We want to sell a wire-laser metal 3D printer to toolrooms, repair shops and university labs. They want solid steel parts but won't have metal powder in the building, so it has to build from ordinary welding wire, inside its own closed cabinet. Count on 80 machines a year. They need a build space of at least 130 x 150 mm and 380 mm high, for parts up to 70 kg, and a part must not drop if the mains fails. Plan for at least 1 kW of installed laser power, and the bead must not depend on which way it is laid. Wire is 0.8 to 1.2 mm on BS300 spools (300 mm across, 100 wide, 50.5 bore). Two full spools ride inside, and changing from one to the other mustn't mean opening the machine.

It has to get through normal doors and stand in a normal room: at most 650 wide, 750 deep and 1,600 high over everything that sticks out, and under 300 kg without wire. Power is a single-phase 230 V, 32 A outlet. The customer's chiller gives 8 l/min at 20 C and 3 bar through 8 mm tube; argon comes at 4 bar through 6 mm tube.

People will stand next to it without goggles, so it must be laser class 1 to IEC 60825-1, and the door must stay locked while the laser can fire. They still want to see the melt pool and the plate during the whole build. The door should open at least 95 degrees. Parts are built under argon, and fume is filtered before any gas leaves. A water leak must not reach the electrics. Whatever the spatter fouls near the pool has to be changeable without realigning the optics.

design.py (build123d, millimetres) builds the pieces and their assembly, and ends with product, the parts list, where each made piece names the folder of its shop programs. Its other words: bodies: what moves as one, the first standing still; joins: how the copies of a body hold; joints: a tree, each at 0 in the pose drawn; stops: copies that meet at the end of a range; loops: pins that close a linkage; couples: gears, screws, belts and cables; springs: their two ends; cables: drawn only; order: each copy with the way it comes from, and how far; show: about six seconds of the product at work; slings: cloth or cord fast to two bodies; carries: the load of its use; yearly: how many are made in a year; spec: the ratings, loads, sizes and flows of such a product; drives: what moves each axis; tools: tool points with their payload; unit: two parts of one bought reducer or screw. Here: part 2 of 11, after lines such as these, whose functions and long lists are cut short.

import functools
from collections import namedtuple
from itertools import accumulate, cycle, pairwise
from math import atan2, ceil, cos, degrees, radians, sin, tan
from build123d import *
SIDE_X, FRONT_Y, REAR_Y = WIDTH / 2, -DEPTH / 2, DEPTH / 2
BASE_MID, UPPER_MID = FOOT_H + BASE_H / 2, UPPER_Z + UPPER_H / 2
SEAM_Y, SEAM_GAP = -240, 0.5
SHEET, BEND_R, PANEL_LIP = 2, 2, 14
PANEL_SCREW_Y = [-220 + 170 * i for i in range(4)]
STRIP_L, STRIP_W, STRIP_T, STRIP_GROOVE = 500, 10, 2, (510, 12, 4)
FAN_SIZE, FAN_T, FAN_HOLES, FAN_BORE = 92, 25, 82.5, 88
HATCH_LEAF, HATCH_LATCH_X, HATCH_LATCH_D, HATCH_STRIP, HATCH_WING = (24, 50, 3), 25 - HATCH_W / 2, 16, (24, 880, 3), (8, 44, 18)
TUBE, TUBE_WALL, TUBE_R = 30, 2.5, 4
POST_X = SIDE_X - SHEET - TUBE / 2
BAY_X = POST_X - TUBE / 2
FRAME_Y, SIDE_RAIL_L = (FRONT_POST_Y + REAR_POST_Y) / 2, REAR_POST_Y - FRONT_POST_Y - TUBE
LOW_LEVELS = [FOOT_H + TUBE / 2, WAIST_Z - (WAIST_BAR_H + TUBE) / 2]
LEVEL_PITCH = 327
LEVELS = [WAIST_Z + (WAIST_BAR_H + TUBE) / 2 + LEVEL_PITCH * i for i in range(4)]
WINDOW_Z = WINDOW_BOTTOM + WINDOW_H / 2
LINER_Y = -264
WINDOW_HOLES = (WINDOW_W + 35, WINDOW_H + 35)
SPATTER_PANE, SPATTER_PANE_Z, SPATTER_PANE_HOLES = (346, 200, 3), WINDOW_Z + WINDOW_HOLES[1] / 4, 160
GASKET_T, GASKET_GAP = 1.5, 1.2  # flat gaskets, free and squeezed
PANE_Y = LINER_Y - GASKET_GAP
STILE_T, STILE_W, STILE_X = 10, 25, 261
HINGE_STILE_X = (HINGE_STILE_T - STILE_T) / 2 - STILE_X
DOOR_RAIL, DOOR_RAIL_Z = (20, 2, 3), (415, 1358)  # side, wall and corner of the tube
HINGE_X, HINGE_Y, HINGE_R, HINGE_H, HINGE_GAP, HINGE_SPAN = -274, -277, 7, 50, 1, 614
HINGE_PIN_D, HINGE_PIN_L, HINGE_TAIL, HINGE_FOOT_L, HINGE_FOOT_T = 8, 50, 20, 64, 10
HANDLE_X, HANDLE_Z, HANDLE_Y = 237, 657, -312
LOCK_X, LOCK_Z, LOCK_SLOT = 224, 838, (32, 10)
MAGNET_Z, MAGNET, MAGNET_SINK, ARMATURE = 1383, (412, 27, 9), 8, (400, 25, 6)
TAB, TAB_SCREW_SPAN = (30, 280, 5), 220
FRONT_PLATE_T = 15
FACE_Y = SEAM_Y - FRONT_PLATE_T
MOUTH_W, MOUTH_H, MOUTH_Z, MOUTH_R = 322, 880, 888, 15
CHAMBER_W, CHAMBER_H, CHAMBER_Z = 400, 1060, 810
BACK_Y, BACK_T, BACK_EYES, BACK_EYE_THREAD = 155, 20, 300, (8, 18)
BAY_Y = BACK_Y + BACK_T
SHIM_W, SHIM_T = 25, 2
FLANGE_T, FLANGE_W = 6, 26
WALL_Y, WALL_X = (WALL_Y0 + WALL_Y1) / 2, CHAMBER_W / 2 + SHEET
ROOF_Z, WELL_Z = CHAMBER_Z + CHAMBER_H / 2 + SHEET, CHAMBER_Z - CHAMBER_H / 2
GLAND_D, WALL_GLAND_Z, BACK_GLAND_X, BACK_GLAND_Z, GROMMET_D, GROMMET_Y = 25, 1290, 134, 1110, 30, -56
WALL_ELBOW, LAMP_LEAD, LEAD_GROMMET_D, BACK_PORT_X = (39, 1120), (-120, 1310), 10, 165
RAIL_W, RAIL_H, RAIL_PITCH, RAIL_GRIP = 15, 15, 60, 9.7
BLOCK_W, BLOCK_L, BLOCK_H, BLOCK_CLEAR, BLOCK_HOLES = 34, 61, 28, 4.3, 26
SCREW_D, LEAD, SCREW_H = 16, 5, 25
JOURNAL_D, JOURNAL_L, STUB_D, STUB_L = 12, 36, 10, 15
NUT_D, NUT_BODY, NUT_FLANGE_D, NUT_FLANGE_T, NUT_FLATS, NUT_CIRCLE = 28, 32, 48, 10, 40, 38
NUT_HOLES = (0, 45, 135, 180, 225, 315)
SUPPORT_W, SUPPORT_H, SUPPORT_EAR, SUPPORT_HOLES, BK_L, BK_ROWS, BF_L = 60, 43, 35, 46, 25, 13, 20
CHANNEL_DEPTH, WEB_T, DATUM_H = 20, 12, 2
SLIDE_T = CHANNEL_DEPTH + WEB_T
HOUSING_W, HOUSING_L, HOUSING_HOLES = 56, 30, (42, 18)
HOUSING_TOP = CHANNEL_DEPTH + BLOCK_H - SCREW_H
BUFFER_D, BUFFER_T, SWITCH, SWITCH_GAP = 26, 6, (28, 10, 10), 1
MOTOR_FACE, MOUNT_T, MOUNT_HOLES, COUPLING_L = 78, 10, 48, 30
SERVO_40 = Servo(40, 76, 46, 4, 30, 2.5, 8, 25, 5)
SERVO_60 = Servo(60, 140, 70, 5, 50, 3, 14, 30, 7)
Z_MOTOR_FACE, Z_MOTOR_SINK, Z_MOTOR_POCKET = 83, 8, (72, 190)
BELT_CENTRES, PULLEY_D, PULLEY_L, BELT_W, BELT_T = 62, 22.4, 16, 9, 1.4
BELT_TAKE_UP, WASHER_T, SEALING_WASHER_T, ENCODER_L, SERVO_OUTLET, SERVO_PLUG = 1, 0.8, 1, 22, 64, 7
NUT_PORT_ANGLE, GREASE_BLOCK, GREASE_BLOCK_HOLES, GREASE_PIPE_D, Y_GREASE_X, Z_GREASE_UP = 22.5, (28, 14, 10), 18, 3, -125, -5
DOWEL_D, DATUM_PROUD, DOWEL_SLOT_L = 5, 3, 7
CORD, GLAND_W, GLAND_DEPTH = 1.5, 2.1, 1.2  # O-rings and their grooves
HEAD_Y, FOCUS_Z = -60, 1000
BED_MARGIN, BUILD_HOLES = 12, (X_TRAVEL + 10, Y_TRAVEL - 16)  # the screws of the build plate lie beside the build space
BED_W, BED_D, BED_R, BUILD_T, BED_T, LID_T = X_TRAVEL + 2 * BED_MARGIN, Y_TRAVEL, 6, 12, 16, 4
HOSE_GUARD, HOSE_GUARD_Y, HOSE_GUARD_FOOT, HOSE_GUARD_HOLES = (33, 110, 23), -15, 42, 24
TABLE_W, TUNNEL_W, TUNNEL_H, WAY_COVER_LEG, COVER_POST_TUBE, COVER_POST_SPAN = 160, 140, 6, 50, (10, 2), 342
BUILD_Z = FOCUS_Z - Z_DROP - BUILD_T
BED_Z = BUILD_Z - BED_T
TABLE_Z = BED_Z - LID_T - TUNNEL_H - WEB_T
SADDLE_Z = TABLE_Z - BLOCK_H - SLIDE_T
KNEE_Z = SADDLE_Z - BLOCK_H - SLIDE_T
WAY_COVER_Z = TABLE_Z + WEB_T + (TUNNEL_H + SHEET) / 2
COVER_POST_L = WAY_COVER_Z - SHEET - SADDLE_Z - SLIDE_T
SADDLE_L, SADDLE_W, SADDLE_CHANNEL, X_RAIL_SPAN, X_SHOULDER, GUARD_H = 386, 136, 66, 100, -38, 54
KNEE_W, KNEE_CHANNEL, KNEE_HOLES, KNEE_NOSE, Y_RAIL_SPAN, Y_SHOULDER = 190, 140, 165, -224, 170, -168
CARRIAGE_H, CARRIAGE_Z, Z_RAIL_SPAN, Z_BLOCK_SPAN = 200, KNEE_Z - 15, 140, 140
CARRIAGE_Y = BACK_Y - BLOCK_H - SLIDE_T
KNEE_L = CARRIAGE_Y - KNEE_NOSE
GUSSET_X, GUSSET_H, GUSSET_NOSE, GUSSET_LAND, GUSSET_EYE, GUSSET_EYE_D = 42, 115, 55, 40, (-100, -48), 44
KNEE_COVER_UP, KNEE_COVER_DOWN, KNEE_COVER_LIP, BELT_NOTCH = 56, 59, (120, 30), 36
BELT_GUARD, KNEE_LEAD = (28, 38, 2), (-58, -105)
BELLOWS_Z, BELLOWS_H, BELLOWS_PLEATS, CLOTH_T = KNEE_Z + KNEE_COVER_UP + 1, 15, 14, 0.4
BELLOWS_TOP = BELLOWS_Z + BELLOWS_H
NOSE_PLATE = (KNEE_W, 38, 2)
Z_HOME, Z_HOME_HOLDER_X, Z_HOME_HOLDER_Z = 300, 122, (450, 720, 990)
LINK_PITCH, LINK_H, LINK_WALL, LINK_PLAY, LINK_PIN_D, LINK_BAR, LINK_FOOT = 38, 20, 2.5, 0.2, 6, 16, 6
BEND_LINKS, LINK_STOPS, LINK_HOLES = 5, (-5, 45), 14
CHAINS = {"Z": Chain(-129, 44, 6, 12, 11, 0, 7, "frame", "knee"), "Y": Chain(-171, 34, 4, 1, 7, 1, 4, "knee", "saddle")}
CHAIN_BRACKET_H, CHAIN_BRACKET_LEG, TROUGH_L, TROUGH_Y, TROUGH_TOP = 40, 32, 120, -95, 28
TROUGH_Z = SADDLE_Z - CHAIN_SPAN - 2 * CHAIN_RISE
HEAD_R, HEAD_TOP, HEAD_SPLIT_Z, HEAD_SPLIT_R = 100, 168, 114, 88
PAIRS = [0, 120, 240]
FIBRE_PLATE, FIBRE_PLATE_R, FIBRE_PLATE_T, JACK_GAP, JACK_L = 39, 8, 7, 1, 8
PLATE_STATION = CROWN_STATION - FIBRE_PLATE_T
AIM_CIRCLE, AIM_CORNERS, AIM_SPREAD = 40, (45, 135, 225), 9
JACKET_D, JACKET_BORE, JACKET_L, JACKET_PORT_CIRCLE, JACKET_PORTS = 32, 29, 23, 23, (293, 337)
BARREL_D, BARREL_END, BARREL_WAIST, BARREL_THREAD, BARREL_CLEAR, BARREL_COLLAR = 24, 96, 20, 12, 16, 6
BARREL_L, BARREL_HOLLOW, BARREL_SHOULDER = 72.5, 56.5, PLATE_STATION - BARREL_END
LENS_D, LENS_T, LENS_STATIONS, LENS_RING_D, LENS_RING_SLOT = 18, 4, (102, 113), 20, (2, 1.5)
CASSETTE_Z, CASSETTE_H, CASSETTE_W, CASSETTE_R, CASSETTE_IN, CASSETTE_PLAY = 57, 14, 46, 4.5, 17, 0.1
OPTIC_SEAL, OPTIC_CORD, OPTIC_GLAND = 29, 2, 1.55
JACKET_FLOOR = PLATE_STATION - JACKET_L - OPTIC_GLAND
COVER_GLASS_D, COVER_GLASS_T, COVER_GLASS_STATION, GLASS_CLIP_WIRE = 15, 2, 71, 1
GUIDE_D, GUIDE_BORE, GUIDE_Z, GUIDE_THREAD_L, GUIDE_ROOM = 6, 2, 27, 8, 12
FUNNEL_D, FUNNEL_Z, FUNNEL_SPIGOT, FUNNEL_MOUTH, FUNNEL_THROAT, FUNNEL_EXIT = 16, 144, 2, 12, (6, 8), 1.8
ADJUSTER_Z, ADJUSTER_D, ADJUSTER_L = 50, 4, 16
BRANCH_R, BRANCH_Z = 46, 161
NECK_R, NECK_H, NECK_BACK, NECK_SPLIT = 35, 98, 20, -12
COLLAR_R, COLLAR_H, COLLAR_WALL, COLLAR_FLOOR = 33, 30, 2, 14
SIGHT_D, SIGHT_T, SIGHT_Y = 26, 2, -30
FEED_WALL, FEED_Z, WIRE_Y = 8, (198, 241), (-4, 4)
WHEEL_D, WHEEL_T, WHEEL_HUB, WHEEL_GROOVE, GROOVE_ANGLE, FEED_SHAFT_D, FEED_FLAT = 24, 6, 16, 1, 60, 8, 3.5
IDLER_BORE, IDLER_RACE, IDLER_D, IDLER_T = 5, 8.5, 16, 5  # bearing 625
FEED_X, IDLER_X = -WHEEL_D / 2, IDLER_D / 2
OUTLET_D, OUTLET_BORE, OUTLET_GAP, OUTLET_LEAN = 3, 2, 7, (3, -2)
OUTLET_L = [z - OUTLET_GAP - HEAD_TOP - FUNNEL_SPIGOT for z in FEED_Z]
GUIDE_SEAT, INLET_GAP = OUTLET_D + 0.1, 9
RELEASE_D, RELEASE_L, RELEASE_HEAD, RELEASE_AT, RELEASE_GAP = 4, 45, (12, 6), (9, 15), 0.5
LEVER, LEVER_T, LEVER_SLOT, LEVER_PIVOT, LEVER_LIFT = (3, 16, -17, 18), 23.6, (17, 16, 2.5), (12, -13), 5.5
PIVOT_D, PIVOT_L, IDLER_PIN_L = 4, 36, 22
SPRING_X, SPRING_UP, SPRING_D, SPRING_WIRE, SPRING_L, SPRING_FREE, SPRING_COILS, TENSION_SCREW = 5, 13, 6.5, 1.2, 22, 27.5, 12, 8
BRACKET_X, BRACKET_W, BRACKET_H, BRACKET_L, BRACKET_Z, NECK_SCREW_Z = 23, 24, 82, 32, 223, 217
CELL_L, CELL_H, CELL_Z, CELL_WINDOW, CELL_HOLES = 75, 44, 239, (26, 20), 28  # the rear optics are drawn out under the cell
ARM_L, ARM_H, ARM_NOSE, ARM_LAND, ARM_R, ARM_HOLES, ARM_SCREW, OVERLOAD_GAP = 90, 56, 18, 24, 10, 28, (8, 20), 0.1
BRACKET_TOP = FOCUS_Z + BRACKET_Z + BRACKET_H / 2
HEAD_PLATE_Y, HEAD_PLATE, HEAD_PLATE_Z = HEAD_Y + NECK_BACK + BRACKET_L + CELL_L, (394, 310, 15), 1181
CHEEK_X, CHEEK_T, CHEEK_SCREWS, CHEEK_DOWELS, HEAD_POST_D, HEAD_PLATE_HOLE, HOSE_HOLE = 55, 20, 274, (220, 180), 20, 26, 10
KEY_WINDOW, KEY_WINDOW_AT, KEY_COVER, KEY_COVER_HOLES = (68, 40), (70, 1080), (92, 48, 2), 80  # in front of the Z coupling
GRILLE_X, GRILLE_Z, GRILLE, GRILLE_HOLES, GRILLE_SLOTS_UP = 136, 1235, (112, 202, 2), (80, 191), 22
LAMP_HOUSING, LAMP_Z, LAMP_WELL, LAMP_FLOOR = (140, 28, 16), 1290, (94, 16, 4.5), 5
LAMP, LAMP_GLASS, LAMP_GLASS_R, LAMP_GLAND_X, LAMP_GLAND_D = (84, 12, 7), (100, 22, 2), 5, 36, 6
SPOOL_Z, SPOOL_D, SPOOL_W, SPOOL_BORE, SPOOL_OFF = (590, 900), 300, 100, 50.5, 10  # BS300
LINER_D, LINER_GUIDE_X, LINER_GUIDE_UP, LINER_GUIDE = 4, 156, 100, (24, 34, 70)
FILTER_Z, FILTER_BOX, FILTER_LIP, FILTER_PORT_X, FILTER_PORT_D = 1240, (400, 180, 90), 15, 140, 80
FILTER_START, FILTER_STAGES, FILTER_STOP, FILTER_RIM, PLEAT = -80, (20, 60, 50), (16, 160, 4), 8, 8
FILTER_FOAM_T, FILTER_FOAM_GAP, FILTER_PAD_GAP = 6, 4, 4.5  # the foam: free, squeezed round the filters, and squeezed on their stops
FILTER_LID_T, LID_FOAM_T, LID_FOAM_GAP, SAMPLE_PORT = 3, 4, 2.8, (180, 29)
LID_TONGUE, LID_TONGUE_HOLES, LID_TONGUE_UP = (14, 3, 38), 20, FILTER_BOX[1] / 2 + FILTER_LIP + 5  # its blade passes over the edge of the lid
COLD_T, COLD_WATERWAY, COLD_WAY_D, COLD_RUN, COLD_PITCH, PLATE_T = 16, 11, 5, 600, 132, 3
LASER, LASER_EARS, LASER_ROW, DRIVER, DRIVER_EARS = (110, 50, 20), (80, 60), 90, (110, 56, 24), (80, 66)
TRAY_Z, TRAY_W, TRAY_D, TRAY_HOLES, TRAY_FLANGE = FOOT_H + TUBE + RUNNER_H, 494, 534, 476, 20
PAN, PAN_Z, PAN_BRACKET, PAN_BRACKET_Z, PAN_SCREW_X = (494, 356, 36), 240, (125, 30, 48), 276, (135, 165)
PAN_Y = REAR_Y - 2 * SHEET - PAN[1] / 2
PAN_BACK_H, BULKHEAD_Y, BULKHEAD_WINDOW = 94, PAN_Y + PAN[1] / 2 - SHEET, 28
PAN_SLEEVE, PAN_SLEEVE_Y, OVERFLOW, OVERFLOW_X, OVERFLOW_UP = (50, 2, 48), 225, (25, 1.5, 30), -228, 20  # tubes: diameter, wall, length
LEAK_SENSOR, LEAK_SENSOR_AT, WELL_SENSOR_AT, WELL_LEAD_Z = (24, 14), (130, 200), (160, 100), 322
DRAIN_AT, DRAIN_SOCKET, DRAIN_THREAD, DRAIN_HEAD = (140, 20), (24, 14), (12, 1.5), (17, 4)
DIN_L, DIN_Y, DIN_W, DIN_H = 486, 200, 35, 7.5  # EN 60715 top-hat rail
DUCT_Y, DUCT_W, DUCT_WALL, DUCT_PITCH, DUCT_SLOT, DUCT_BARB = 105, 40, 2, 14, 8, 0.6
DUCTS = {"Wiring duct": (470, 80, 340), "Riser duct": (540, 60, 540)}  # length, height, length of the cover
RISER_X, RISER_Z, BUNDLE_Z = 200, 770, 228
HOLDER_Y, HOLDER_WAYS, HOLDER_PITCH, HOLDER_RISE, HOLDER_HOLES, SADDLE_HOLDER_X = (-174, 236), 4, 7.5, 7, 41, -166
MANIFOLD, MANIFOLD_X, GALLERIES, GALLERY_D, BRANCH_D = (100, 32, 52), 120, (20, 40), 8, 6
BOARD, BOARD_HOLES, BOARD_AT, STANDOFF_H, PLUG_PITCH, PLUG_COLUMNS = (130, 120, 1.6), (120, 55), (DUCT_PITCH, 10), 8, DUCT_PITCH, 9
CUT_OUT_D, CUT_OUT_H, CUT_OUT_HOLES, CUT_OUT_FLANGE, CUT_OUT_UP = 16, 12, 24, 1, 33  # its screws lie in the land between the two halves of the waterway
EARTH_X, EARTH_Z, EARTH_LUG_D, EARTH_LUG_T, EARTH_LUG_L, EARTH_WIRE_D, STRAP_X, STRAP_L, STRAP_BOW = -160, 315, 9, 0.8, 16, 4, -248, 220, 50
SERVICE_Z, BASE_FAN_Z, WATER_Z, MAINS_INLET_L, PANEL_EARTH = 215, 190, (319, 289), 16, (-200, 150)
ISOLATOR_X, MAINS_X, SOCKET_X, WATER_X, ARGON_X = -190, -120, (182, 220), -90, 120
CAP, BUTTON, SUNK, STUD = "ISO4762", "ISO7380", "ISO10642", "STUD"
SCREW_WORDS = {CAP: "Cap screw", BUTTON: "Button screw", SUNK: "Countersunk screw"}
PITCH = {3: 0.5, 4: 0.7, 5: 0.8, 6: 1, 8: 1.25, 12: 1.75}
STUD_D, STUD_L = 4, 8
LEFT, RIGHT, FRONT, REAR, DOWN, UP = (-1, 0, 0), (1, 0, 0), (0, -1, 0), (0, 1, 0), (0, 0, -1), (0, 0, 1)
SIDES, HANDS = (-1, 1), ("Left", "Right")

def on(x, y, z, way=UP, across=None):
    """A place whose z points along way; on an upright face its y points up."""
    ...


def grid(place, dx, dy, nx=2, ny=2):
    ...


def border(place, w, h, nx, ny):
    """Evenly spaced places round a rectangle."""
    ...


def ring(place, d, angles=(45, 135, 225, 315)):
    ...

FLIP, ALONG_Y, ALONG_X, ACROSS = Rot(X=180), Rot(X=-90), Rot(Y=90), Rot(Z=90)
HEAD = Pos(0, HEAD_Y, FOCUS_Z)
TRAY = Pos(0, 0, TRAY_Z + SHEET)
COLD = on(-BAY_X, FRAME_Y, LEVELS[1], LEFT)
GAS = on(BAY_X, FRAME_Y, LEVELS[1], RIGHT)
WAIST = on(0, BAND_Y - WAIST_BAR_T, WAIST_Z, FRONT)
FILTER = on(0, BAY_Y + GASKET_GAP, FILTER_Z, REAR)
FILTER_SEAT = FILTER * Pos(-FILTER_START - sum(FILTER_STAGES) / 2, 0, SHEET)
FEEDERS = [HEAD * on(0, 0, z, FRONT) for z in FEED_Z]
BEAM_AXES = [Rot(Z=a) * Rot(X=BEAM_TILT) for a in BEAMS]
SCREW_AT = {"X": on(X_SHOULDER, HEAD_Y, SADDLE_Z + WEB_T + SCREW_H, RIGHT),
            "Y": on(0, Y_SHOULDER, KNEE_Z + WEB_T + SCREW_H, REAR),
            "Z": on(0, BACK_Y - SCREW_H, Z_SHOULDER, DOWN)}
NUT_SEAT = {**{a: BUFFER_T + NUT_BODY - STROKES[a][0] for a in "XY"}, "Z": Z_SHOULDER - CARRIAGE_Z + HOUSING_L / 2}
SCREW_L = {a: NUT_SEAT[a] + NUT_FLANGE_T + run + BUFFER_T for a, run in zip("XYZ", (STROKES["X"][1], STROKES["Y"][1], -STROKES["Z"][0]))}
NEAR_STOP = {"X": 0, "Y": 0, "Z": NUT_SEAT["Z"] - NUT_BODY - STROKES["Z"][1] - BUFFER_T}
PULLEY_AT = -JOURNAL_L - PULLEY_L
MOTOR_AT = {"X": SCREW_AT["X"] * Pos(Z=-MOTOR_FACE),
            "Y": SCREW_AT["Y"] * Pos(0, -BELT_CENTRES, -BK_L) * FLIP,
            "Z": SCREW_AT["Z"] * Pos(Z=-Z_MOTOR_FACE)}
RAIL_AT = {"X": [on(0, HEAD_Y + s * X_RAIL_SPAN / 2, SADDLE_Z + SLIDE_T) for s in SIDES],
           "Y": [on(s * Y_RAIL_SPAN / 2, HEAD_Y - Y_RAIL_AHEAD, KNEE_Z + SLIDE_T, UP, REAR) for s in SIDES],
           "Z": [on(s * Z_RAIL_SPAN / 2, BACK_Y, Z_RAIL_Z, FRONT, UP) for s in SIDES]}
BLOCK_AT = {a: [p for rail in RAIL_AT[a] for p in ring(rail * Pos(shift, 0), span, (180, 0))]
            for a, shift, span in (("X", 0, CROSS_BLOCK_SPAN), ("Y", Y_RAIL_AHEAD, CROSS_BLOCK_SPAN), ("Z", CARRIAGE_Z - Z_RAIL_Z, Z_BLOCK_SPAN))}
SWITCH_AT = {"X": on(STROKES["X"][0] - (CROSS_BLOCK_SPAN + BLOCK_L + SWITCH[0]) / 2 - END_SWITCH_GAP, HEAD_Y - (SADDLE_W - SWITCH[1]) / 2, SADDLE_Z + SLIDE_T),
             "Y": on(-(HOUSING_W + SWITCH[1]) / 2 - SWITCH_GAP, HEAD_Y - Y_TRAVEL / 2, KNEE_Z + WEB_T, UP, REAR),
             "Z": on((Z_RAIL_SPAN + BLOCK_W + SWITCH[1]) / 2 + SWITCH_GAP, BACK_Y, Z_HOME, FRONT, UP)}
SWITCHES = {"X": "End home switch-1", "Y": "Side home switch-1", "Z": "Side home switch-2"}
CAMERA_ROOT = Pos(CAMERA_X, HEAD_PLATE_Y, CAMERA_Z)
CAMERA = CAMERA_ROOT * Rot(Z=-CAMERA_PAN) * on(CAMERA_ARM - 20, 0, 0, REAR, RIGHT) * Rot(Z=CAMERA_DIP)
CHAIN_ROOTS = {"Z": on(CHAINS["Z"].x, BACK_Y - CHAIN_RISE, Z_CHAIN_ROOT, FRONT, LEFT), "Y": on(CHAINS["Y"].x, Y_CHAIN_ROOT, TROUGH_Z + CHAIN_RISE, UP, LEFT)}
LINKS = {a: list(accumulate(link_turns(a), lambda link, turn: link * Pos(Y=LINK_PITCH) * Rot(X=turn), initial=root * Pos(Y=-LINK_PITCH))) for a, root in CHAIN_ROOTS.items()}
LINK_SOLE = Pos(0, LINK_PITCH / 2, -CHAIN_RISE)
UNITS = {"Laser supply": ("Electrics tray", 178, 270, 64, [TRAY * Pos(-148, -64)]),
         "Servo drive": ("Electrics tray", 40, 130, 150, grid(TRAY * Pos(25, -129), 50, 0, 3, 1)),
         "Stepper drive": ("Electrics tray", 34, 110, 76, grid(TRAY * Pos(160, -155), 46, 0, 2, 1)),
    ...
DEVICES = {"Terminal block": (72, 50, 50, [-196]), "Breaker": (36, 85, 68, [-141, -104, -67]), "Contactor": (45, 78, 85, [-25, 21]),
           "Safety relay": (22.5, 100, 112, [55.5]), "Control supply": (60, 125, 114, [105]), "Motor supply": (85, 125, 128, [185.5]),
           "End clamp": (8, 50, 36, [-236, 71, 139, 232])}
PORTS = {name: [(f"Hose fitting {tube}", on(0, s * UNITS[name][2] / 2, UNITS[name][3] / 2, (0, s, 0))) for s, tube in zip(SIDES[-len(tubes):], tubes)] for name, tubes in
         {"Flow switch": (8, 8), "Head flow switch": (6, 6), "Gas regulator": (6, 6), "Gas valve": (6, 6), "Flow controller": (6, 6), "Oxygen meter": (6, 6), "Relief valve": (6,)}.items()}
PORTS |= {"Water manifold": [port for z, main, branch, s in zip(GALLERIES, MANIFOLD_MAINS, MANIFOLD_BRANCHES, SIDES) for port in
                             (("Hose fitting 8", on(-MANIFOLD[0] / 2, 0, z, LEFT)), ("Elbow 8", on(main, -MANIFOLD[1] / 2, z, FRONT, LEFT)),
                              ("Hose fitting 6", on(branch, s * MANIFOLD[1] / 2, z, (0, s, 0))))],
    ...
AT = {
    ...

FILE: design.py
    "Wall elbow": [on(WALL_X, *WALL_ELBOW, RIGHT, REAR), FILTER * on(-SAMPLE_PORT[0], FILTER_BOX[1] / 2, SAMPLE_PORT[1], REAR, LEFT)],
    "Back gland": [on(s * BACK_GLAND_X, BAY_Y, BACK_GLAND_Z, REAR, (-s, 0, 0)) for s in SIDES],
    "Roof grommet": [Pos(0, GROMMET_Y, ROOF_Z)], "Drain socket": [on(*DRAIN_AT, WELL_Z - SHEET, DOWN)], "Drain plug": [Pos(*DRAIN_AT, WELL_Z)],
    **{name: [on(0, SEAM_Y + y, LAMP_Z, REAR)] for name, y in (("Lamp housing", 0), ("Chamber lamp", LAMP_FLOOR), ("Lamp glass", LAMP_HOUSING[2] - LAMP_GLASS[2]))},
    "Lamp gland": [Pos(LAMP_GLAND_X, SEAM_Y + LAMP_FLOOR + LAMP[2] / 2, LAMP_Z + LAMP_HOUSING[1] / 2)],
    # axes
    **{f"{a} rail": RAIL_AT[a] for a in "XYZ"}, **{f"{a} block": BLOCK_AT[a] for a in "XYZ"},
    **{f"{a} screw": [SCREW_AT[a]] for a in "XYZ"}, **{f"{a} nut": [SCREW_AT[a] * Pos(Z=NUT_SEAT[a])] for a in "XYZ"},
    **{f"{a} motor {part}": [MOTOR_AT[a] * (ACROSS if a == "Y" else Rot())] for a in "XYZ" for part in ("case", "shaft")},
    "Nut housing": [SCREW_AT[a] * Pos(Z=NUT_SEAT[a] - HOUSING_L) for a in "XYZ"],
    "Fixed bearing": [SCREW_AT[a] * Pos(Z=-BK_L) for a in "XYZ"],
    "Floating bearing": [SCREW_AT[a] * Pos(Z=SCREW_L[a]) for a in "XYZ"],
    "Bearing locknut": [SCREW_AT[a] * Pos(Z=-BK_L) * FLIP for a in "XYZ"],
    "Near buffer": [SCREW_AT[a] * Pos(Z=NEAR_STOP[a]) for a in "XYZ"],
    "Far buffer": [SCREW_AT[a] * Pos(Z=SCREW_L[a] - BUFFER_T) for a in "XYZ"],
    "Z stop": [SCREW_AT["Z"] * Pos(Z=NEAR_STOP["Z"] - BF_L)],
    **{f"{a} coupling": [SCREW_AT[a] * Pos(Z=-JOURNAL_L - 1) * FLIP] for a in "XZ"},
    "Motor mount": [MOTOR_AT["X"]], "Y motor mount": [MOTOR_AT["Y"]], "Z motor mount": [MOTOR_AT["Z"]],
    "Washer M4": ring(MOTOR_AT["Y"] * Pos(Z=MOUNT_T), SERVO_40.circle), "Lock nut M4": ring(MOTOR_AT["Y"] * Pos(Z=MOUNT_T + WASHER_T), SERVO_40.circle),
    "Screw pulley": [SCREW_AT["Y"] * Pos(Z=PULLEY_AT)], "Motor pulley": [SCREW_AT["Y"] * Pos(0, -BELT_CENTRES, PULLEY_AT)],
    "Y belt": [SCREW_AT["Y"] * Pos(0, -BELT_CENTRES / 2, PULLEY_AT + 1.5)],
    "Z carriage": [on(0, CARRIAGE_Y, CARRIAGE_Z, REAR)],
    "Knee": [Pos(0, CARRIAGE_Y - KNEE_L / 2, KNEE_Z)],
    "Gusset": [Pos(s * GUSSET_X, CARRIAGE_Y, KNEE_Z) for s in SIDES],
    "Knee cover": [Pos(0, KNEE_NOSE - SHEET, KNEE_Z)],
    "Belt guard": [on(s * (BELT_NOTCH / 2 + 1), KNEE_NOSE + BELT_GUARD[0] / 2, KNEE_Z + WEB_T + 1 + BELT_GUARD[1] / 2, (s, 0, 0)) for s in SIDES],
    "Way cover": [Pos(0, HEAD_Y, WAY_COVER_Z)], "Cover post": grid(Pos(0, HEAD_Y, SADDLE_Z + SLIDE_T), COVER_POST_SPAN, X_RAIL_SPAN),
    "Nose plate": [on(0, KNEE_NOSE - SHEET, BELLOWS_TOP - NOSE_PLATE[1] / 2, FRONT)],
    "Y bellows": [Pos(0, y, BELLOWS_Z) for y in (KNEE_NOSE - SHEET, HEAD_Y + SADDLE_W / 2)],
    "Grease block": [on(Y_GREASE_X, HEAD_Y - (SADDLE_W - GREASE_BLOCK[1]) / 2, SADDLE_Z, DOWN, LEFT),
                     on(KNEE_W / 2, CARRIAGE_Y + GREASE_BLOCK[1] / 2, CARRIAGE_Z + Z_GREASE_UP, RIGHT, DOWN)],
    "Saddle": [Pos(0, HEAD_Y, SADDLE_Z)], "Saddle guard": [on(0, HEAD_Y - SADDLE_W / 2, SADDLE_Z + GUARD_H / 2, FRONT)],
    "Table": [Pos(0, HEAD_Y, TABLE_Z)], "Bed lid": [Pos(0, HEAD_Y, BED_Z - LID_T)], "Bed": [Pos(0, HEAD_Y, BED_Z)],
    "Build plate": [Pos(0, HEAD_Y, BUILD_Z)], "Hose guard": [Pos(-BED_W / 2, HEAD_Y + HOSE_GUARD_Y, BED_Z)],
    "End home switch": [SWITCH_AT["X"]], "Side home switch": [SWITCH_AT["Y"], SWITCH_AT["Z"]],
    "Cable chain": [CHAIN_ROOTS["Z"] * Pos(Y=-CHAINS["Z"].fixed * LINK_PITCH)], "Chain end": LINKS["Z"][-1:], "Y chain end": [LINKS["Y"][0], LINKS["Y"][-1]],
    **{f"{a} chain link": LINKS[a][1:-1] for a in CHAINS},
    "Chain bracket": [Pos(-KNEE_W / 2, (LINKS["Z"][-1] * LINK_SOLE).position.Y, KNEE_Z + WEB_T)], "Chain trough": [Pos(-KNEE_W / 2, TROUGH_Y, TROUGH_Z)],
    # head
    "Head body": [HEAD], "Head cone": [HEAD], "Gas ring": [HEAD], "Wire nozzle": [HEAD],
    "Guide tube": [HEAD * Pos(Z=GUIDE_Z)], "Wire funnel": [HEAD * Pos(Z=FUNNEL_Z)],
    "Nozzle adjuster": [HEAD * Rot(Z=a) * on(0, GUIDE_D / 2 + ADJUSTER_L, ADJUSTER_Z, REAR) for a in PAIRS],
    **{name: [HEAD * Pos(Z=HEAD_SPLIT_Z - GLAND_DEPTH / 2)] for name in ("Gas seal", "Inner water seal", "Outer water seal")},
    "Optic cassette": [HEAD * Rot(Z=a) * Pos(0, -CASSETTE_IN, CASSETTE_Z) for a in PAIRS],
    "Cover glass": [HEAD * b * Pos(Z=COVER_GLASS_STATION) for b in BEAM_AXES],
    "Glass clip": [HEAD * b * Pos(Z=COVER_GLASS_STATION + COVER_GLASS_T) for b in BEAM_AXES],
    "Optic seal": [HEAD * b * Pos(Z=JACKET_FLOOR + OPTIC_GLAND / 2) for b in BEAM_AXES],
    "Lens barrel": [HEAD * b * Pos(Z=BARREL_END) for b in BEAM_AXES],
    "Focusing lens": [HEAD * b * Pos(Z=LENS_STATIONS[0]) for b in BEAM_AXES],
    "Collimating lens": [HEAD * b * Pos(Z=LENS_STATIONS[1] + LENS_T) * FLIP for b in BEAM_AXES],
    "Lens spacer": [HEAD * b * Pos(Z=LENS_STATIONS[0] + LENS_T) for b in BEAM_AXES],
    "Fibre plate": [HEAD * b * Pos(Z=PLATE_STATION) for b in BEAM_AXES],
    "Upper jacket seal": [HEAD * b * Pos(Z=PLATE_STATION + GLAND_DEPTH / 2) for b in BEAM_AXES],
    "Lower jacket seal": [HEAD * b * Pos(Z=PLATE_STATION - JACKET_L + BARREL_COLLAR / 2) for b in BEAM_AXES],
    "Fibre connector": [HEAD * b * Pos(Z=BARREL_END + BARREL_L) for b in BEAM_AXES],
    "Branch fitting": [HEAD * Rot(Z=a) * Pos(0, BRANCH_R, BRANCH_Z) for a in PAIRS[1:]],
    "Liner fitting": [HEAD * Pos(0, y, HEAD_TOP + NECK_H + COLLAR_FLOOR) for y in WIRE_Y],
    **{f"{size} outlet guide": [HEAD * Pos(0, y, z) * Rot(X=lean) * Pos(Z=-OUTLET_GAP - length)]
       for size, y, z, lean, length in zip(("Short", "Long"), WIRE_Y, FEED_Z, OUTLET_LEAN, OUTLET_L)},
    **{f"{size} inlet guide": [HEAD * Pos(0, y, z + INLET_GAP)] for size, y, z in zip(("Long", "Short"), WIRE_Y, FEED_Z)},
    "Release screw": [HEAD * on(LEVER[0] - RELEASE_GAP - RELEASE_L, RELEASE_AT[0], z + RELEASE_AT[1], LEFT) for z in FEED_Z],
    "Sight glass": [HEAD * on(0, SIGHT_Y, FEED_Z[0], FRONT)],
    "Neck": [HEAD * Pos(Z=HEAD_TOP)], "Neck cover": [HEAD * Pos(Z=HEAD_TOP)], "Collar": [HEAD * Pos(Z=HEAD_TOP + NECK_H)],
    "Feed motor case": [HEAD * on(FEED_X, NECK_BACK, z, FRONT) for z in FEED_Z],
    "Feed wheel": [HEAD * on(FEED_X, y, z, way, RIGHT) for y, z, way in zip(WIRE_Y, FEED_Z, (REAR, FRONT))],
    "Feed lever": FEEDERS, "Lever pivot": [f * Pos(*LEVER_PIVOT, -NECK_BACK) for f in FEEDERS],
    "Idler pin": [f * Pos(IDLER_X, 0, -IDLER_PIN_L / 2) for f in FEEDERS],
    **{f"Idler {part} ring": [f * Pos(IDLER_X, 0, -y - IDLER_T / 2) for f, y in zip(FEEDERS, WIRE_Y)] for part in ("inner", "outer")},
    **{f"{size} idler spacer": [f * Pos(IDLER_X, 0) * turn * Pos(Z=-LEVER_SLOT[1] / 2) for f, turn in zip(FEEDERS, turns)]
       for size, turns in (("Short", (FLIP, Rot())), ("Long", (Rot(), FLIP)))},
    "Feed spring": [f * Pos(SPRING_X, SPRING_UP) * ALONG_X for f in FEEDERS],
    "Tension screw": [f * Pos(SPRING_X + SPRING_L + TENSION_SCREW, SPRING_UP) * ALONG_X for f in FEEDERS],
    "Head bracket": [HEAD * on(BRACKET_X, NECK_BACK + BRACKET_L, BRACKET_Z, FRONT, UP)],
    "Load cell": [on(BRACKET_X, HEAD_PLATE_Y - CELL_L / 2, FOCUS_Z + CELL_Z, RIGHT)],
    "Overload arm": [Pos(BRACKET_X, HEAD_PLATE_Y, BRACKET_TOP + 3)],
    "Overload screw": [Pos(BRACKET_X, HEAD_PLATE_Y - ARM_L + ARM_NOSE / 2, BRACKET_TOP + OVERLOAD_GAP + ARM_SCREW[1])],
    "Head plate": [on(0, HEAD_PLATE_Y + HEAD_PLATE[2], HEAD_PLATE_Z, FRONT)],
    "Head cheek": [on(-CHEEK_X, BACK_Y, HEAD_PLATE_Z, FRONT)], "Head post": grid(on(CHEEK_X, BACK_Y, HEAD_PLATE_Z, FRONT), 0, CHEEK_SCREWS, 1, 2),
    "Coupling cover": [on(KEY_WINDOW_AT[0], HEAD_PLATE_Y, KEY_WINDOW_AT[1], FRONT)],
    "Fume duct": [on(s * GRILLE_X, HEAD_PLATE_Y, GRILLE_Z, REAR) for s in SIDES], "Duct gasket": [on(s * GRILLE_X, BACK_Y, GRILLE_Z, FRONT) for s in SIDES],
    "Fume grille": [on(s * GRILLE_X, HEAD_PLATE_Y, GRILLE_Z, FRONT) for s in SIDES],
    "Camera bracket": [CAMERA_ROOT], "Camera": [CAMERA],
    # rear bay
    "Spool spindle": [on(0, BAY_Y, z, REAR) for z in SPOOL_Z],
    "Wire spool": [on(0, BAY_Y + SPOOL_OFF, z, REAR) for z in SPOOL_Z],
    "Spool nut": [on(0, BAY_Y + SPOOL_OFF + SPOOL_W, z, REAR) for z in SPOOL_Z],
    "Liner guide": [on(s * LINER_GUIDE_X, BAY_Y, z + LINER_GUIDE_UP, REAR) for s, z in zip(SIDES, SPOOL_Z)],
    "Filter box": [FILTER], "Filter lid": [FILTER * Pos(Z=FILTER_BOX[2] + LID_FOAM_GAP)],
    "Lid tongue": [FILTER * Pos(0, LID_TONGUE_UP, FILTER_BOX[2] + LID_FOAM_GAP + FILTER_LID_T)],
    "Filter seat gasket": [FILTER * Pos(Z=-GASKET_GAP)], "Filter lid gasket": [FILTER * Pos(Z=FILTER_BOX[2])],
    "Lead grommet": [FILTER * on(-FILTER_BOX[0] / 2, 0, SHEET + FAN_T / 2, LEFT), on(WALL_X, *LAMP_LEAD, RIGHT), on(WALL_X, WELL_SENSOR_AT[1], WELL_LEAD_Z, RIGHT)],
    **{name: [FILTER * Pos(-FILTER_START - sum(FILTER_STAGES[:i]) - FILTER_STAGES[i] / 2, 0, SHEET + FILTER_FOAM_GAP)] for i, name in enumerate(("Spark filter", "Fine filter", "Carbon filter"))},
    "Filter stop": [p * ALONG_X * Pos(Z=-FILTER_STOP[2] / 2) for p in grid(FILTER_SEAT * Pos(Z=FILTER_STOP[0] / 2), sum(FILTER_STAGES) + 2 * FILTER_PAD_GAP + FILTER_STOP[2], 0, 2, 1)],
    "Filter seal": [FILTER_SEAT], "Filter pad": grid(FILTER_SEAT * Pos(Z=FILTER_FOAM_T), sum(FILTER_STAGES) + 2 * FILTER_PAD_GAP - FILTER_FOAM_T, 0, 2, 1),
    "Fume blower": [FILTER * Pos(-FILTER_PORT_X, 0, SHEET)], "Vent valve": [FILTER * on(-FILTER_PORT_X, FILTER_BOX[1] / 2, FILTER_BOX[2] / 2, REAR)],
    # side bays
    "Cold plate": [COLD * Pos(Z=-COLD_T)], "Cold plate lid": [COLD * Pos(Z=-COLD_T - LID_T)],
    **{name: [p for s in SIDES for p in grid(COLD * Pos(s * COLD_PITCH / 2, y) * Rot(Z=90 - 90 * s), 0, s * LASER_ROW, 1, 3)]
       for name, y in (("Laser module", LEVEL_PITCH / 2), ("Laser driver", -LEVEL_PITCH / 2))},
    "Bus bar": [COLD * Pos(0, -LEVEL_PITCH / 2)], "Thermal cut-out": [COLD * Pos(0, CUT_OUT_UP) * ACROSS],
    "Gas plate": [GAS * Pos(Z=-PLATE_T)],
    "Line holder": [on(SADDLE_HOLDER_X, HEAD_Y + SADDLE_W / 2 - 7, SADDLE_Z, DOWN),
                    *(on(s * BAY_X, y, z, (-s, 0, 0)) for s in SIDES for y in HOLDER_Y for z in LEVELS[:3] if (s, y, z) != (-1, HOLDER_Y[1], LEVELS[0])),
                    *(on(Z_HOME_HOLDER_X, BACK_Y, z, FRONT) for z in Z_HOME_HOLDER_Z)],
    "Water manifold": [WAIST * Pos(MANIFOLD_X, 0)], "Riser duct": [on(s * RISER_X, BAY_Y, RISER_Z, REAR, UP) for s in SIDES],
    # base
    "Drip pan": [Pos(0, PAN_Y, PAN_Z)], "Pan sleeve": [Pos(s * RISER_X, PAN_SLEEVE_Y, PAN_Z + SHEET) for s in SIDES],
    "Pan bracket": [Pos(s * (PAN[0] / 2 - SHEET), BAY_Y, PAN_BRACKET_Z) * Rot(Y=90 - 90 * s) for s in SIDES],
    "Overflow pipe": [on(OVERFLOW_X, PAN_Y + PAN[1] / 2, PAN_Z + OVERFLOW_UP, REAR)],
    "Leak sensor": [Pos(*LEAK_SENSOR_AT, PAN_Z + SHEET), Pos(*WELL_SENSOR_AT, WELL_Z)],
    **{f"{hand} cable entry": [Pos(s * RISER_X, PAN_SLEEVE_Y, PAN_Z + SHEET + PAN_SLEEVE[2])] for s, hand in zip(SIDES, HANDS)},
    "Electrics tray": [Pos(0, FRAME_Y, TRAY_Z)], "Top-hat rail": [TRAY * Pos(0, DIN_Y)], "Wiring duct": [TRAY * Pos(0, DUCT_Y)],
    **{name: unit[-1] for name, unit in UNITS.items()},
    **{name: [TRAY * Pos(x, DIN_Y, DIN_H) for x in device[-1]] for name, device in DEVICES.items()},
    "Board standoff": grid(TRAY * Pos(*BOARD_AT, -SHEET), *BOARD_HOLES, 2, 3), "Motion board": [TRAY * Pos(*BOARD_AT, STANDOFF_H)],
    "Isolator": [on(ISOLATOR_X, REAR_Y, SERVICE_Z, REAR)], "Mains inlet": [on(MAINS_X, REAR_Y, SERVICE_Z, REAR)],
    "Data socket": [on(x, REAR_Y, SERVICE_Z, REAR) for x in SOCKET_X],
    **{name: [on(x, BULKHEAD_Y, z, FRONT)] for name, x, z in (("Service inlet", WATER_X, WATER_Z[0]), ("Water valve", WATER_X, WATER_Z[1]), ("Gas inlet", ARGON_X, WATER_Z[1]))},
    "Earth lug": [TRAY * Pos(EARTH_X, REAR_Y - 14) * Rot(Z=180), WAIST * Pos(EARTH_X, 0) * Rot(Z=180), on(PANEL_EARTH[0], REAR_Y - SHEET, PANEL_EARTH[1], FRONT, LEFT),
                  on(EARTH_X, BAY_Y, EARTH_Z, REAR), on(STRAP_X, FACE_Y, UPPER_MID - STRAP_L / 2, FRONT, UP), on(STRAP_X, LINER_Y + SHEET, UPPER_MID + STRAP_L / 2, REAR, DOWN)],
}
AT |= {"Foot": AT["Foot bush"], "Hatch hinge flap": AT["Hatch hinge leaf"], "Hatch cam": AT["Hatch latch"], "Stop button": AT["Stop switch"],
       "Hatch tongue": [AT["Hatch latch"][0] * Pos(Z=-10.05) * FLIP],
       "Fibre seal": AT["Fibre gland"], "Lens ring": AT["Lens barrel"], "Feed motor shaft": AT["Feed motor case"], "Spool hub": AT["Spool spindle"],
       **{f"{name} cover": AT[name] for name in DUCTS}, "Guide fitting": [p * on(0, 0, SPOOL_OFF + SPOOL_W / 2, REAR) for p in AT["Liner guide"]],
       "Jacket fitting": [p for seat in AT["Fibre plate"] for p in ring(seat * Pos(Z=FIBRE_PLATE_T), JACKET_PORT_CIRCLE, JACKET_PORTS)],
       "Aiming screw": [p for seat in AT["Fibre plate"] for p in ring(seat * Pos(Z=JACK_L - JACK_GAP), AIM_CIRCLE, [a + AIM_SPREAD for a in AIM_CORNERS])],
       "Light strip": [p * Pos(Z=STRIP_GROOVE[2] - STRIP_T) for p in AT["Side light band"] + AT["End light band"]],
       "Wheel set screw": [p * on(-FEED_FLAT - 4, 0, WHEEL_T, LEFT) for p in AT["Feed wheel"]]}
# Fittings that go through a sheet are drawn up by a nut behind it.
BULKHEADS = ["Service inlet", "Water valve", "Gas inlet"]

PANEL_NUTS = {"Panel nut M16": ["Reset button", "Power button", *BULKHEADS, "Hatch latch", "Wall elbow"],
              "Panel nut M22": ["Stop switch", "Isolator", "Data socket"], "Panel nut M25": ["Fibre gland", "Mains inlet", "Vent valve"]}
AT |= {nut: [p * Pos(Z=-SHEET) * FLIP for name in names for p in AT[name]] for nut, names in PANEL_NUTS.items()}

# ================================================================ screwed joints
Row = namedtuple("Row", "standard d length grip sunk deep places through into copies wall inserts")
Dowels = namedtuple("Dowels", "length proud places tight loose slots copies")
ROWS, DOWELS = {}, {}


def add_copies(piece, places):
    placed = AT.setdefault(piece, [])
    placed += places
    return [f"{piece}-{i + 1}" for i in range(len(placed) - len(places), len(placed))]


def screws(joint, standard, d, length, grip, places, through, into, sunk=0, deep=None, wall=0, word=None):
    """A row of screws. Each place is the mouth of a tapped hole, z outward; grip is what lies under the head, sunk its counterbore, deep the thread.
    A wall that is too thin to tap takes rivet nuts."""
    names = add_copies(f"{word or SCREW_WORDS[standard]} M{d}x{length}", [p * Pos(Z=grip) for p in places])
    nuts = add_copies(f"Rivet nut M{d} grip {wall}", places) if wall else []
    ROWS[joint] = Row(standard, d, length, grip, sunk, wall or deep or ceil(length - grip + 1.5 * PITCH[d]), places, through, into, names, wall, nuts)


def cover_screws(joint, shade, places, cover, tubes):
    """Their heads are painted like the cover."""
    screws(joint, BUTTON, 4, 12, SHEET, places, [cover], tubes, wall=TUBE_WALL, word=f"{shade} button screw")


def studs(joint, grip, places, through, into):
    """A row of studs, pressed into a sheet and flush with its far face, with their nuts."""
    nuts = add_copies(f"Nut M{STUD_D}", [p * Pos(Z=grip) for p in places])
    pressed = add_copies(f"Stud M{STUD_D}x{STUD_L}", [p * Pos(Z=-SHEET) for p in places])
    ROWS[joint] = Row(STUD, STUD_D, STUD_L, grip, 0, SHEET, places, through, into, nuts, 0, pressed)


def fan_bolts(joint, grip, fans, through, word=None):
    """Screws through the plain corner holes of fans, with their nuts."""
    places = [p for fan in fans for p in grid(fan * Pos(Z=FAN_T) * FLIP, FAN_HOLES, FAN_HOLES)]
    screws(joint, BUTTON, 4, 35, FAN_T + grip, places, [*through, "Cabinet fan"], [], word=word)
    return add_copies("Nut M4", [p * FLIP for p in places])


def dowels(joint, length, proud, places, tight, loose=None, slots=0):
    """A row of dowels, pressed into one piece and standing proud of it as a datum, or into a second. Each place is the mouth of a hole, z outward.
    slots is how many of them, from the first, meet a slot along y in the second piece."""
    DOWELS[joint] = Dowels(length, proud, places, tight, loose, slots, add_copies(f"Dowel {DOWEL_D}x{length}", [p * Pos(Z=proud - length) for p in places]))


def under(name, dx, dy, nx=2, ny=2, shift=Pos()):
    """A grid of places on each copy of a piece."""
    return [p for copy in AT[name] for p in grid(copy * shift, dx, dy, nx, ny)]


FITTINGS = {host: [add_copies(fitting, [AT[host][0] * mouth])[0] for fitting, mouth in row] for host, row in PORTS.items()}

# cabinet
for s, hand in zip(SIDES, HANDS):
    for name, ys, tubes in (("upper panel", PANEL_SCREW_Y[::3], ["Upper front post", "Upper rear post"]), ("upper panel rails", PANEL_SCREW_Y[1:3], ["Sill rail", "Top rail"])):
        cover_screws(f"{hand} {name}", "Dark", [on(s * (SIDE_X - SHEET), y, z, (s, 0, 0)) for z in LEVELS[::3] for y in ys], f"{hand} upper panel", tubes)
    cover_screws(f"{hand} base panel", "Pale", [on(s * (SIDE_X - SHEET), y, z, (s, 0, 0)) for z in LOW_LEVELS for y in PANEL_SCREW_Y[::3]],
                 f"{hand} base panel", ["Lower front post", "Lower rear post"])
for name, shade, levels, post in (("Rear upper panel", "Dark", LEVELS, "Upper rear post"), ("Rear base panel", "Pale", LOW_LEVELS, "Lower rear post")):
    cover_screws(name, shade, [on(s * POST_X, REAR_Y - SHEET, z, REAR) for s in SIDES for z in levels], name, [post])
cover_screws("Top panel", "Dark", under("Top panel", 2 * POST_X, 160, 2, 3), "Top panel", ["Top rail"])
ROOF_FAN_NUTS = fan_bolts("Vent grille", 2 * SHEET, AT["Cabinet fan"][:2], ["Vent grille", "Top panel"], "Dark button screw")
BASE_FAN_NUTS = fan_bolts("Base fan", SHEET, AT["Cabinet fan"][2:], ["Rear base panel"])
screws("Hatch hinge leaf", SUNK, 4, 12, HATCH_LEAF[2], under("Hatch hinge leaf", 0, 30, 1, 2, Pos(-15, 0)), ["Hatch hinge leaf"], ["Rear upper panel"], wall=SHEET)
screws("Hatch hinge flap", SUNK, 4, 12, HATCH_LEAF[2], under("Hatch hinge flap", 0, 30, 1, 2, Pos(15, 0)), ["Hatch hinge flap"], ["Hatch"], wall=SHEET)
screws("Hatch tongue", BUTTON, 4, 8, 2, AT["Hatch tongue"], ["Hatch tongue"], ["Hatch cam"])
for tab, bracket, hand in zip(AT["Fascia tab"], AT["Screen bracket"], HANDS):
    screws(f"{hand} fascia", CAP, 5, 8, TUBE_WALL, grid(tab * FLIP, 0, TAB_SCREW_SPAN, 1, 2), ["Lower front post"], ["Fascia tab"], TUBE)
    screws(f"{hand} screen", BUTTON, 4, 8, SHEET, grid(bracket, 0, 120, 1, 2), ["Screen bracket"], ["Touchscreen"])
# door
screws("Door liner", BUTTON, 4, 10, SHEET, grid(on(0, LINER_Y, UPPER_MID, REAR), 2 * STILE_X, 240, 2, 5), ["Door liner"], ["Hinge stile", "Lock stile"])
screws("Door rail", BUTTON, 4, 10, SHEET, [p for z in DOOR_RAIL_Z for p in grid(on(0, LINER_Y, z, REAR), 150, 0, 3, 1)], ["Door liner"], ["Door rail"], wall=DOOR_RAIL[1])
screws("Window frame", BUTTON, 4, 10, SHEET + GASKET_GAP, border(on(0, PANE_Y, WINDOW_Z, REAR), *WINDOW_HOLES, 3, 5), ["Door liner", "Window seal"], ["Window frame"])
screws("Spatter pane", BUTTON, 4, 16, SPATTER_PANE[2] + SHEET + GASKET_GAP, grid(on(0, PANE_Y, SPATTER_PANE_Z, REAR), WINDOW_HOLES[0], SPATTER_PANE_HOLES),
       ["Spatter pane", "Door liner", "Window seal"], ["Window frame"])
screws("Handle", CAP, 5, 55, LINER_Y + SHEET - HANDLE_Y, AT["Handle post"], ["Door liner", "Handle post"], ["Handle"])
screws("Door hinge leaf", SUNK, 6, 20, HINGE_Y + HINGE_TAIL - LINER_Y,
       under("Door hinge leaf", 0, 30, 1, 2, on(HINGE_STILE_X - HINGE_X, LINER_Y - HINGE_Y, HINGE_H / 2, REAR)), ["Door hinge leaf"], ["Hinge stile"])
screws("Frame hinge leaf", CAP, 5, 14, FRONT_PLATE_T - HINGE_FOOT_T,
       under("Frame hinge leaf", 18, 28, shift=on(HINGE_FOOT_L - 19, FACE_Y + HINGE_FOOT_T - HINGE_Y, HINGE_H / 2, REAR)), ["Front plate"], ["Frame hinge leaf"])
screws("Lock tongue", BUTTON, 4, 12, 3, under("Lock tongue", 0, 24, 1, 2), ["Lock tongue"], ["Door liner"], wall=SHEET)
screws("Guard lock", SUNK, 5, 25, FRONT_PLATE_T, grid(on(LOCK_X, SEAM_Y, LOCK_Z - 31, FRONT), 22, 0, 2, 1), ["Front plate"], ["Guard lock"])
screws("Door magnet", SUNK, 4, 16, MAGNET[2], under("Door magnet", 180, 0, 3, 1), ["Door magnet"], ["Front plate"])
# chamber
screws("Front plate posts", SUNK, 6, 25, FRONT_PLATE_T, [on(s * POST_X, SEAM_Y, z, FRONT) for s in SIDES for z in LEVELS], ["Front plate"], ["Upper front post"], wall=TUBE_WALL)
# The screws of both flanges pass through their gaskets into blind holes, so that none leads out of the chamber.
MOUTH_HOLES = border(on(0, SEAM_Y, MOUTH_Z, REAR), MOUTH_W + 52, MOUTH_H + 54, 3, 6)
for side in (*HANDS, "Top"):
    screws(f"{side} front flange", BUTTON, 5, 16, FLANGE_T + GASKET_GAP, [p for p in MOUTH_HOLES if ("Top" if p.position.Z > ROOF_Z else HANDS[p.position.X > 1]) == side],
           ["Front flange", "Front gasket"], ["Front plate"])
FLANGE_HOLES = border(AT["Rear gasket"][0], CHAMBER_W + 30, CHAMBER_H + 30, 4, 8)
for name, over_roof in (("Rear flange", False), ("Rear flange top", True)):
    screws(name, CAP, 6, 20, FLANGE_T + GASKET_GAP, [p for p in FLANGE_HOLES if (p.position.Z > ROOF_Z) == over_roof], ["Rear flange", "Rear gasket"], ["Back plate"])
# The chamber sets the distance between its two plates. Once it is screwed to both, each shim is chosen from 0.1 to 4 to fill its gap to the welded frame.
AT["Shim"] = [on(s * x, BAY_Y, z, REAR) for z in (LOW_LEVELS[1], LEVELS[2]) for s in SIDES for x in (100, 185)]
screws("Back plate", CAP, 8, 16, SHIM_T + TUBE_WALL, AT["Shim"], ["Back rail"], ["Back plate"], TUBE, 15)
screws("Lamp housing", SUNK, 5, 25, FRONT_PLATE_T, under("Lamp housing", 120, 0, 2, 1, FLIP), ["Front plate"], ["Lamp housing"], deep=LAMP_HOUSING[2])
# axes
# The screws of the axes and the head go in with threadlocker; those that are set or often undone have a locking patch
for a, bed, slide, holes, block_grip in (("X", "Saddle", "Table", 5, 7.5), ("Y", "Knee", "Saddle", 5, 7.5), ("Z", "Back plate", "Z carriage", 12, 15.5)):
    floor = SCREW_AT[a] * Pos(Y=-SCREW_H)
    screws(f"{a} rail", CAP, 4, 20, RAIL_GRIP, under(f"{a} rail", RAIL_PITCH, 0, holes, 1), [f"{a} rail"], [bed], RAIL_H)
    screws(f"{a} block", CAP, 4, round(block_grip + 4.5), block_grip, under(f"{a} block", BLOCK_HOLES, BLOCK_HOLES, shift=Pos(Z=BLOCK_H)), [slide], [f"{a} block"], SLIDE_T)
    screws(f"{a} fixed bearing", CAP, 6, 45, SUPPORT_EAR, grid(floor * Pos(Z=-BK_L / 2) * ALONG_Y, SUPPORT_HOLES, BK_ROWS), ["Fixed bearing"], [bed])
    screws(f"{a} floating bearing", CAP, 6, 45, SUPPORT_EAR, grid(floor * Pos(Z=SCREW_L[a] + BF_L / 2) * ALONG_Y, SUPPORT_HOLES, 0, 2, 1), ["Floating bearing"], [bed])
    screws(f"{a} nut", CAP, 5, 20, NUT_FLANGE_T, ring(AT[f"{a} nut"][0], NUT_CIRCLE, NUT_HOLES), [], ["Nut housing"])
    screws(f"{a} housing", CAP, 5, 14, 6.5, grid(SCREW_AT[a] * Pos(0, HOUSING_TOP, NUT_SEAT[a] - HOUSING_L / 2) * ALONG_Y, *HOUSING_HOLES), [slide], ["Nut housing"], WEB_T)
    screws(f"{a} switch", CAP, 3, 16, SWITCH[2], grid(SWITCH_AT[a], 14, 0, 2, 1), [SWITCHES[a].rpartition("-")[0]], [bed])
for a, servo, length, mount in (("X", SERVO_40, 14, ["Motor mount"]), ("Y", SERVO_40, 22, []), ("Z", SERVO_60, 16, ["Z motor mount"])):
    screws(f"{a} motor", CAP, servo.screw, length, servo.flange, ring(MOTOR_AT[a] * FLIP, servo.circle), [f"{a} motor case"], mount)
for a, bed, mount in (("X", "Saddle", "Motor mount"), ("Y", "Knee", "Y motor mount")):
    screws(f"{a} mount", CAP, 4, 16, 7.5, grid(MOTOR_AT[a] * on(0, -SCREW_H, MOUNT_T / 2, FRONT), MOUNT_HOLES, 0, 2, 1), [bed], [mount], WEB_T)
screws("Z mount", CAP, 4, 20, BACK_T - Z_MOTOR_SINK + SEALING_WASHER_T, grid(MOTOR_AT["Z"] * on(0, -SCREW_H - Z_MOTOR_SINK, MOUNT_T / 2, FRONT), 34, 0, 2, 1),
       ["Back plate"], ["Z motor mount"])
AT["Sealing washer"] = [p * Pos(Z=BACK_T - Z_MOTOR_SINK) for p in ROWS["Z mount"].places]
screws("Z stop", CAP, 6, 45, SUPPORT_EAR, under("Z stop", SUPPORT_HOLES, 0, 2, 1, Pos(0, -SCREW_H, BF_L / 2) * ALONG_Y), ["Z stop"], ["Back plate"])
screws("Gusset top", CAP, 6, 20, 5.5, under("Gusset", 0, 86, 1, 4, Pos(Y=-KNEE_L / 2)), ["Knee"], ["Gusset"], WEB_T)
screws("Gusset back", CAP, 6, 40, 25, under("Gusset", 0, 40, 1, 3, on(0, 0, -GUSSET_H / 2 - 5, REAR)), ["Z carriage"], ["Gusset"], WEB_T)
screws("Knee", CAP, 6, 40, 25, grid(on(0, CARRIAGE_Y, KNEE_Z + WEB_T, REAR), KNEE_HOLES, 0, 2, 1), ["Z carriage"], ["Knee"], WEB_T)
screws("Knee cover", BUTTON, 4, 10, SHEET, grid(on(0, KNEE_NOSE, KNEE_Z + SLIDE_T / 2, FRONT), KNEE_HOLES, 16), ["Knee cover"], ["Knee"])
screws("Saddle guard", BUTTON, 4, 10, SHEET, grid(on(0, HEAD_Y - SADDLE_W / 2, SADDLE_Z + SLIDE_T / 2, FRONT), 150, 0, 3, 1), ["Saddle guard"], ["Saddle"])
screws("Bed", CAP, 5, 25, 14, under("Bed lid", 100, (TUNNEL_W + BED_D) / 2), ["Bed", "Bed lid"], ["Table"], BED_T)
screws("Build plate", CAP, 5, 16, 6.5, under("Build plate", *BUILD_HOLES), ["Build plate"], ["Bed"], BUILD_T)
screws("Hose guard", BUTTON, 4, 10, SHEET, under("Hose guard", HOSE_GUARD_HOLES, 0, 2, 1, on(0, (HOSE_GUARD[1] - HOSE_GUARD_FOOT) / 2, BED_T / 2, LEFT)), ["Hose guard"], ["Bed"])
screws("Way cover", CAP, 5, 55, COVER_POST_L + SHEET, AT["Cover post"], ["Way cover"], ["Saddle"])
for a, slide, block in zip("YZ", ("Saddle", "Z carriage"), AT["Grease block"]):
    screws(f"{a} grease block", CAP, 3, 16, GREASE_BLOCK[2], grid(block, GREASE_BLOCK_HOLES, 0, 2, 1), ["Grease block"], [slide])
for name, y, span in (("Chain bracket", AT["Chain bracket"][0].position.Y - 19, 14), ("Chain trough", TROUGH_Y, TROUGH_L - 30)):
    screws(name, BUTTON, 4, 10, SHEET, grid(on(-KNEE_W / 2, y, KNEE_Z + WEB_T, LEFT), span, 0, 2, 1), [name], ["Knee"])
for name, link, piece, seat, wall in (("Chain top", AT["Cable chain"][0], "Cable chain", "Back plate", 0), ("Chain root", LINKS["Z"][0], "Cable chain", "Back plate", 0),
                                      ("Chain end", LINKS["Z"][-1], "Chain end", "Chain bracket", SHEET),
                                      ("Y chain root", LINKS["Y"][0], "Y chain end", "Chain trough", SHEET), ("Y chain end", LINKS["Y"][-1], "Y chain end", "Saddle", 0)):
    screws(name, CAP, 4, 16, LINK_FOOT + LINK_WALL, grid(link * LINK_SOLE, LINK_HOLES, 0, 2, 1), [piece], [seat], wall=wall)
# The master rail of Z, and the two blocks on each master rail, are pushed against dowels before their screws are drawn tight.
BLOCK_DATUM = (BLOCK_W + DOWEL_D) / 2
dowels("Z rail", 10, DATUM_PROUD, grid(AT["Z rail"][1] * Pos(Y=(RAIL_W + DOWEL_D) / 2), 5 * RAIL_PITCH, 0, 3, 1), "Back plate")
for a, slide, way in (("X", "Table", REAR), ("Y", "Saddle", RIGHT), ("Z", "Z carriage", RIGHT)):
    dowels(f"{a} block", 10, DATUM_PROUD, [Pos(Vector(way) * BLOCK_DATUM) * block * Pos(Z=BLOCK_H) * FLIP for block in BLOCK_AT[a][2:]], slide)
dowels("Knee", 16, 8, grid(on(0, CARRIAGE_Y, KNEE_Z + 24, FRONT), KNEE_HOLES, 0, 2, 1), "Z carriage", "Knee")
# head
screws("Head cheek", CAP, 8, 100, BACK_Y - HEAD_PLATE_Y, under("Head cheek", 0, CHEEK_SCREWS, 1, 2), ["Head plate", "Head cheek"], ["Back plate"])
screws("Head post", CAP, 8, 100, BACK_Y - HEAD_PLATE_Y, AT["Head post"], ["Head plate", "Head post"], ["Back plate"])
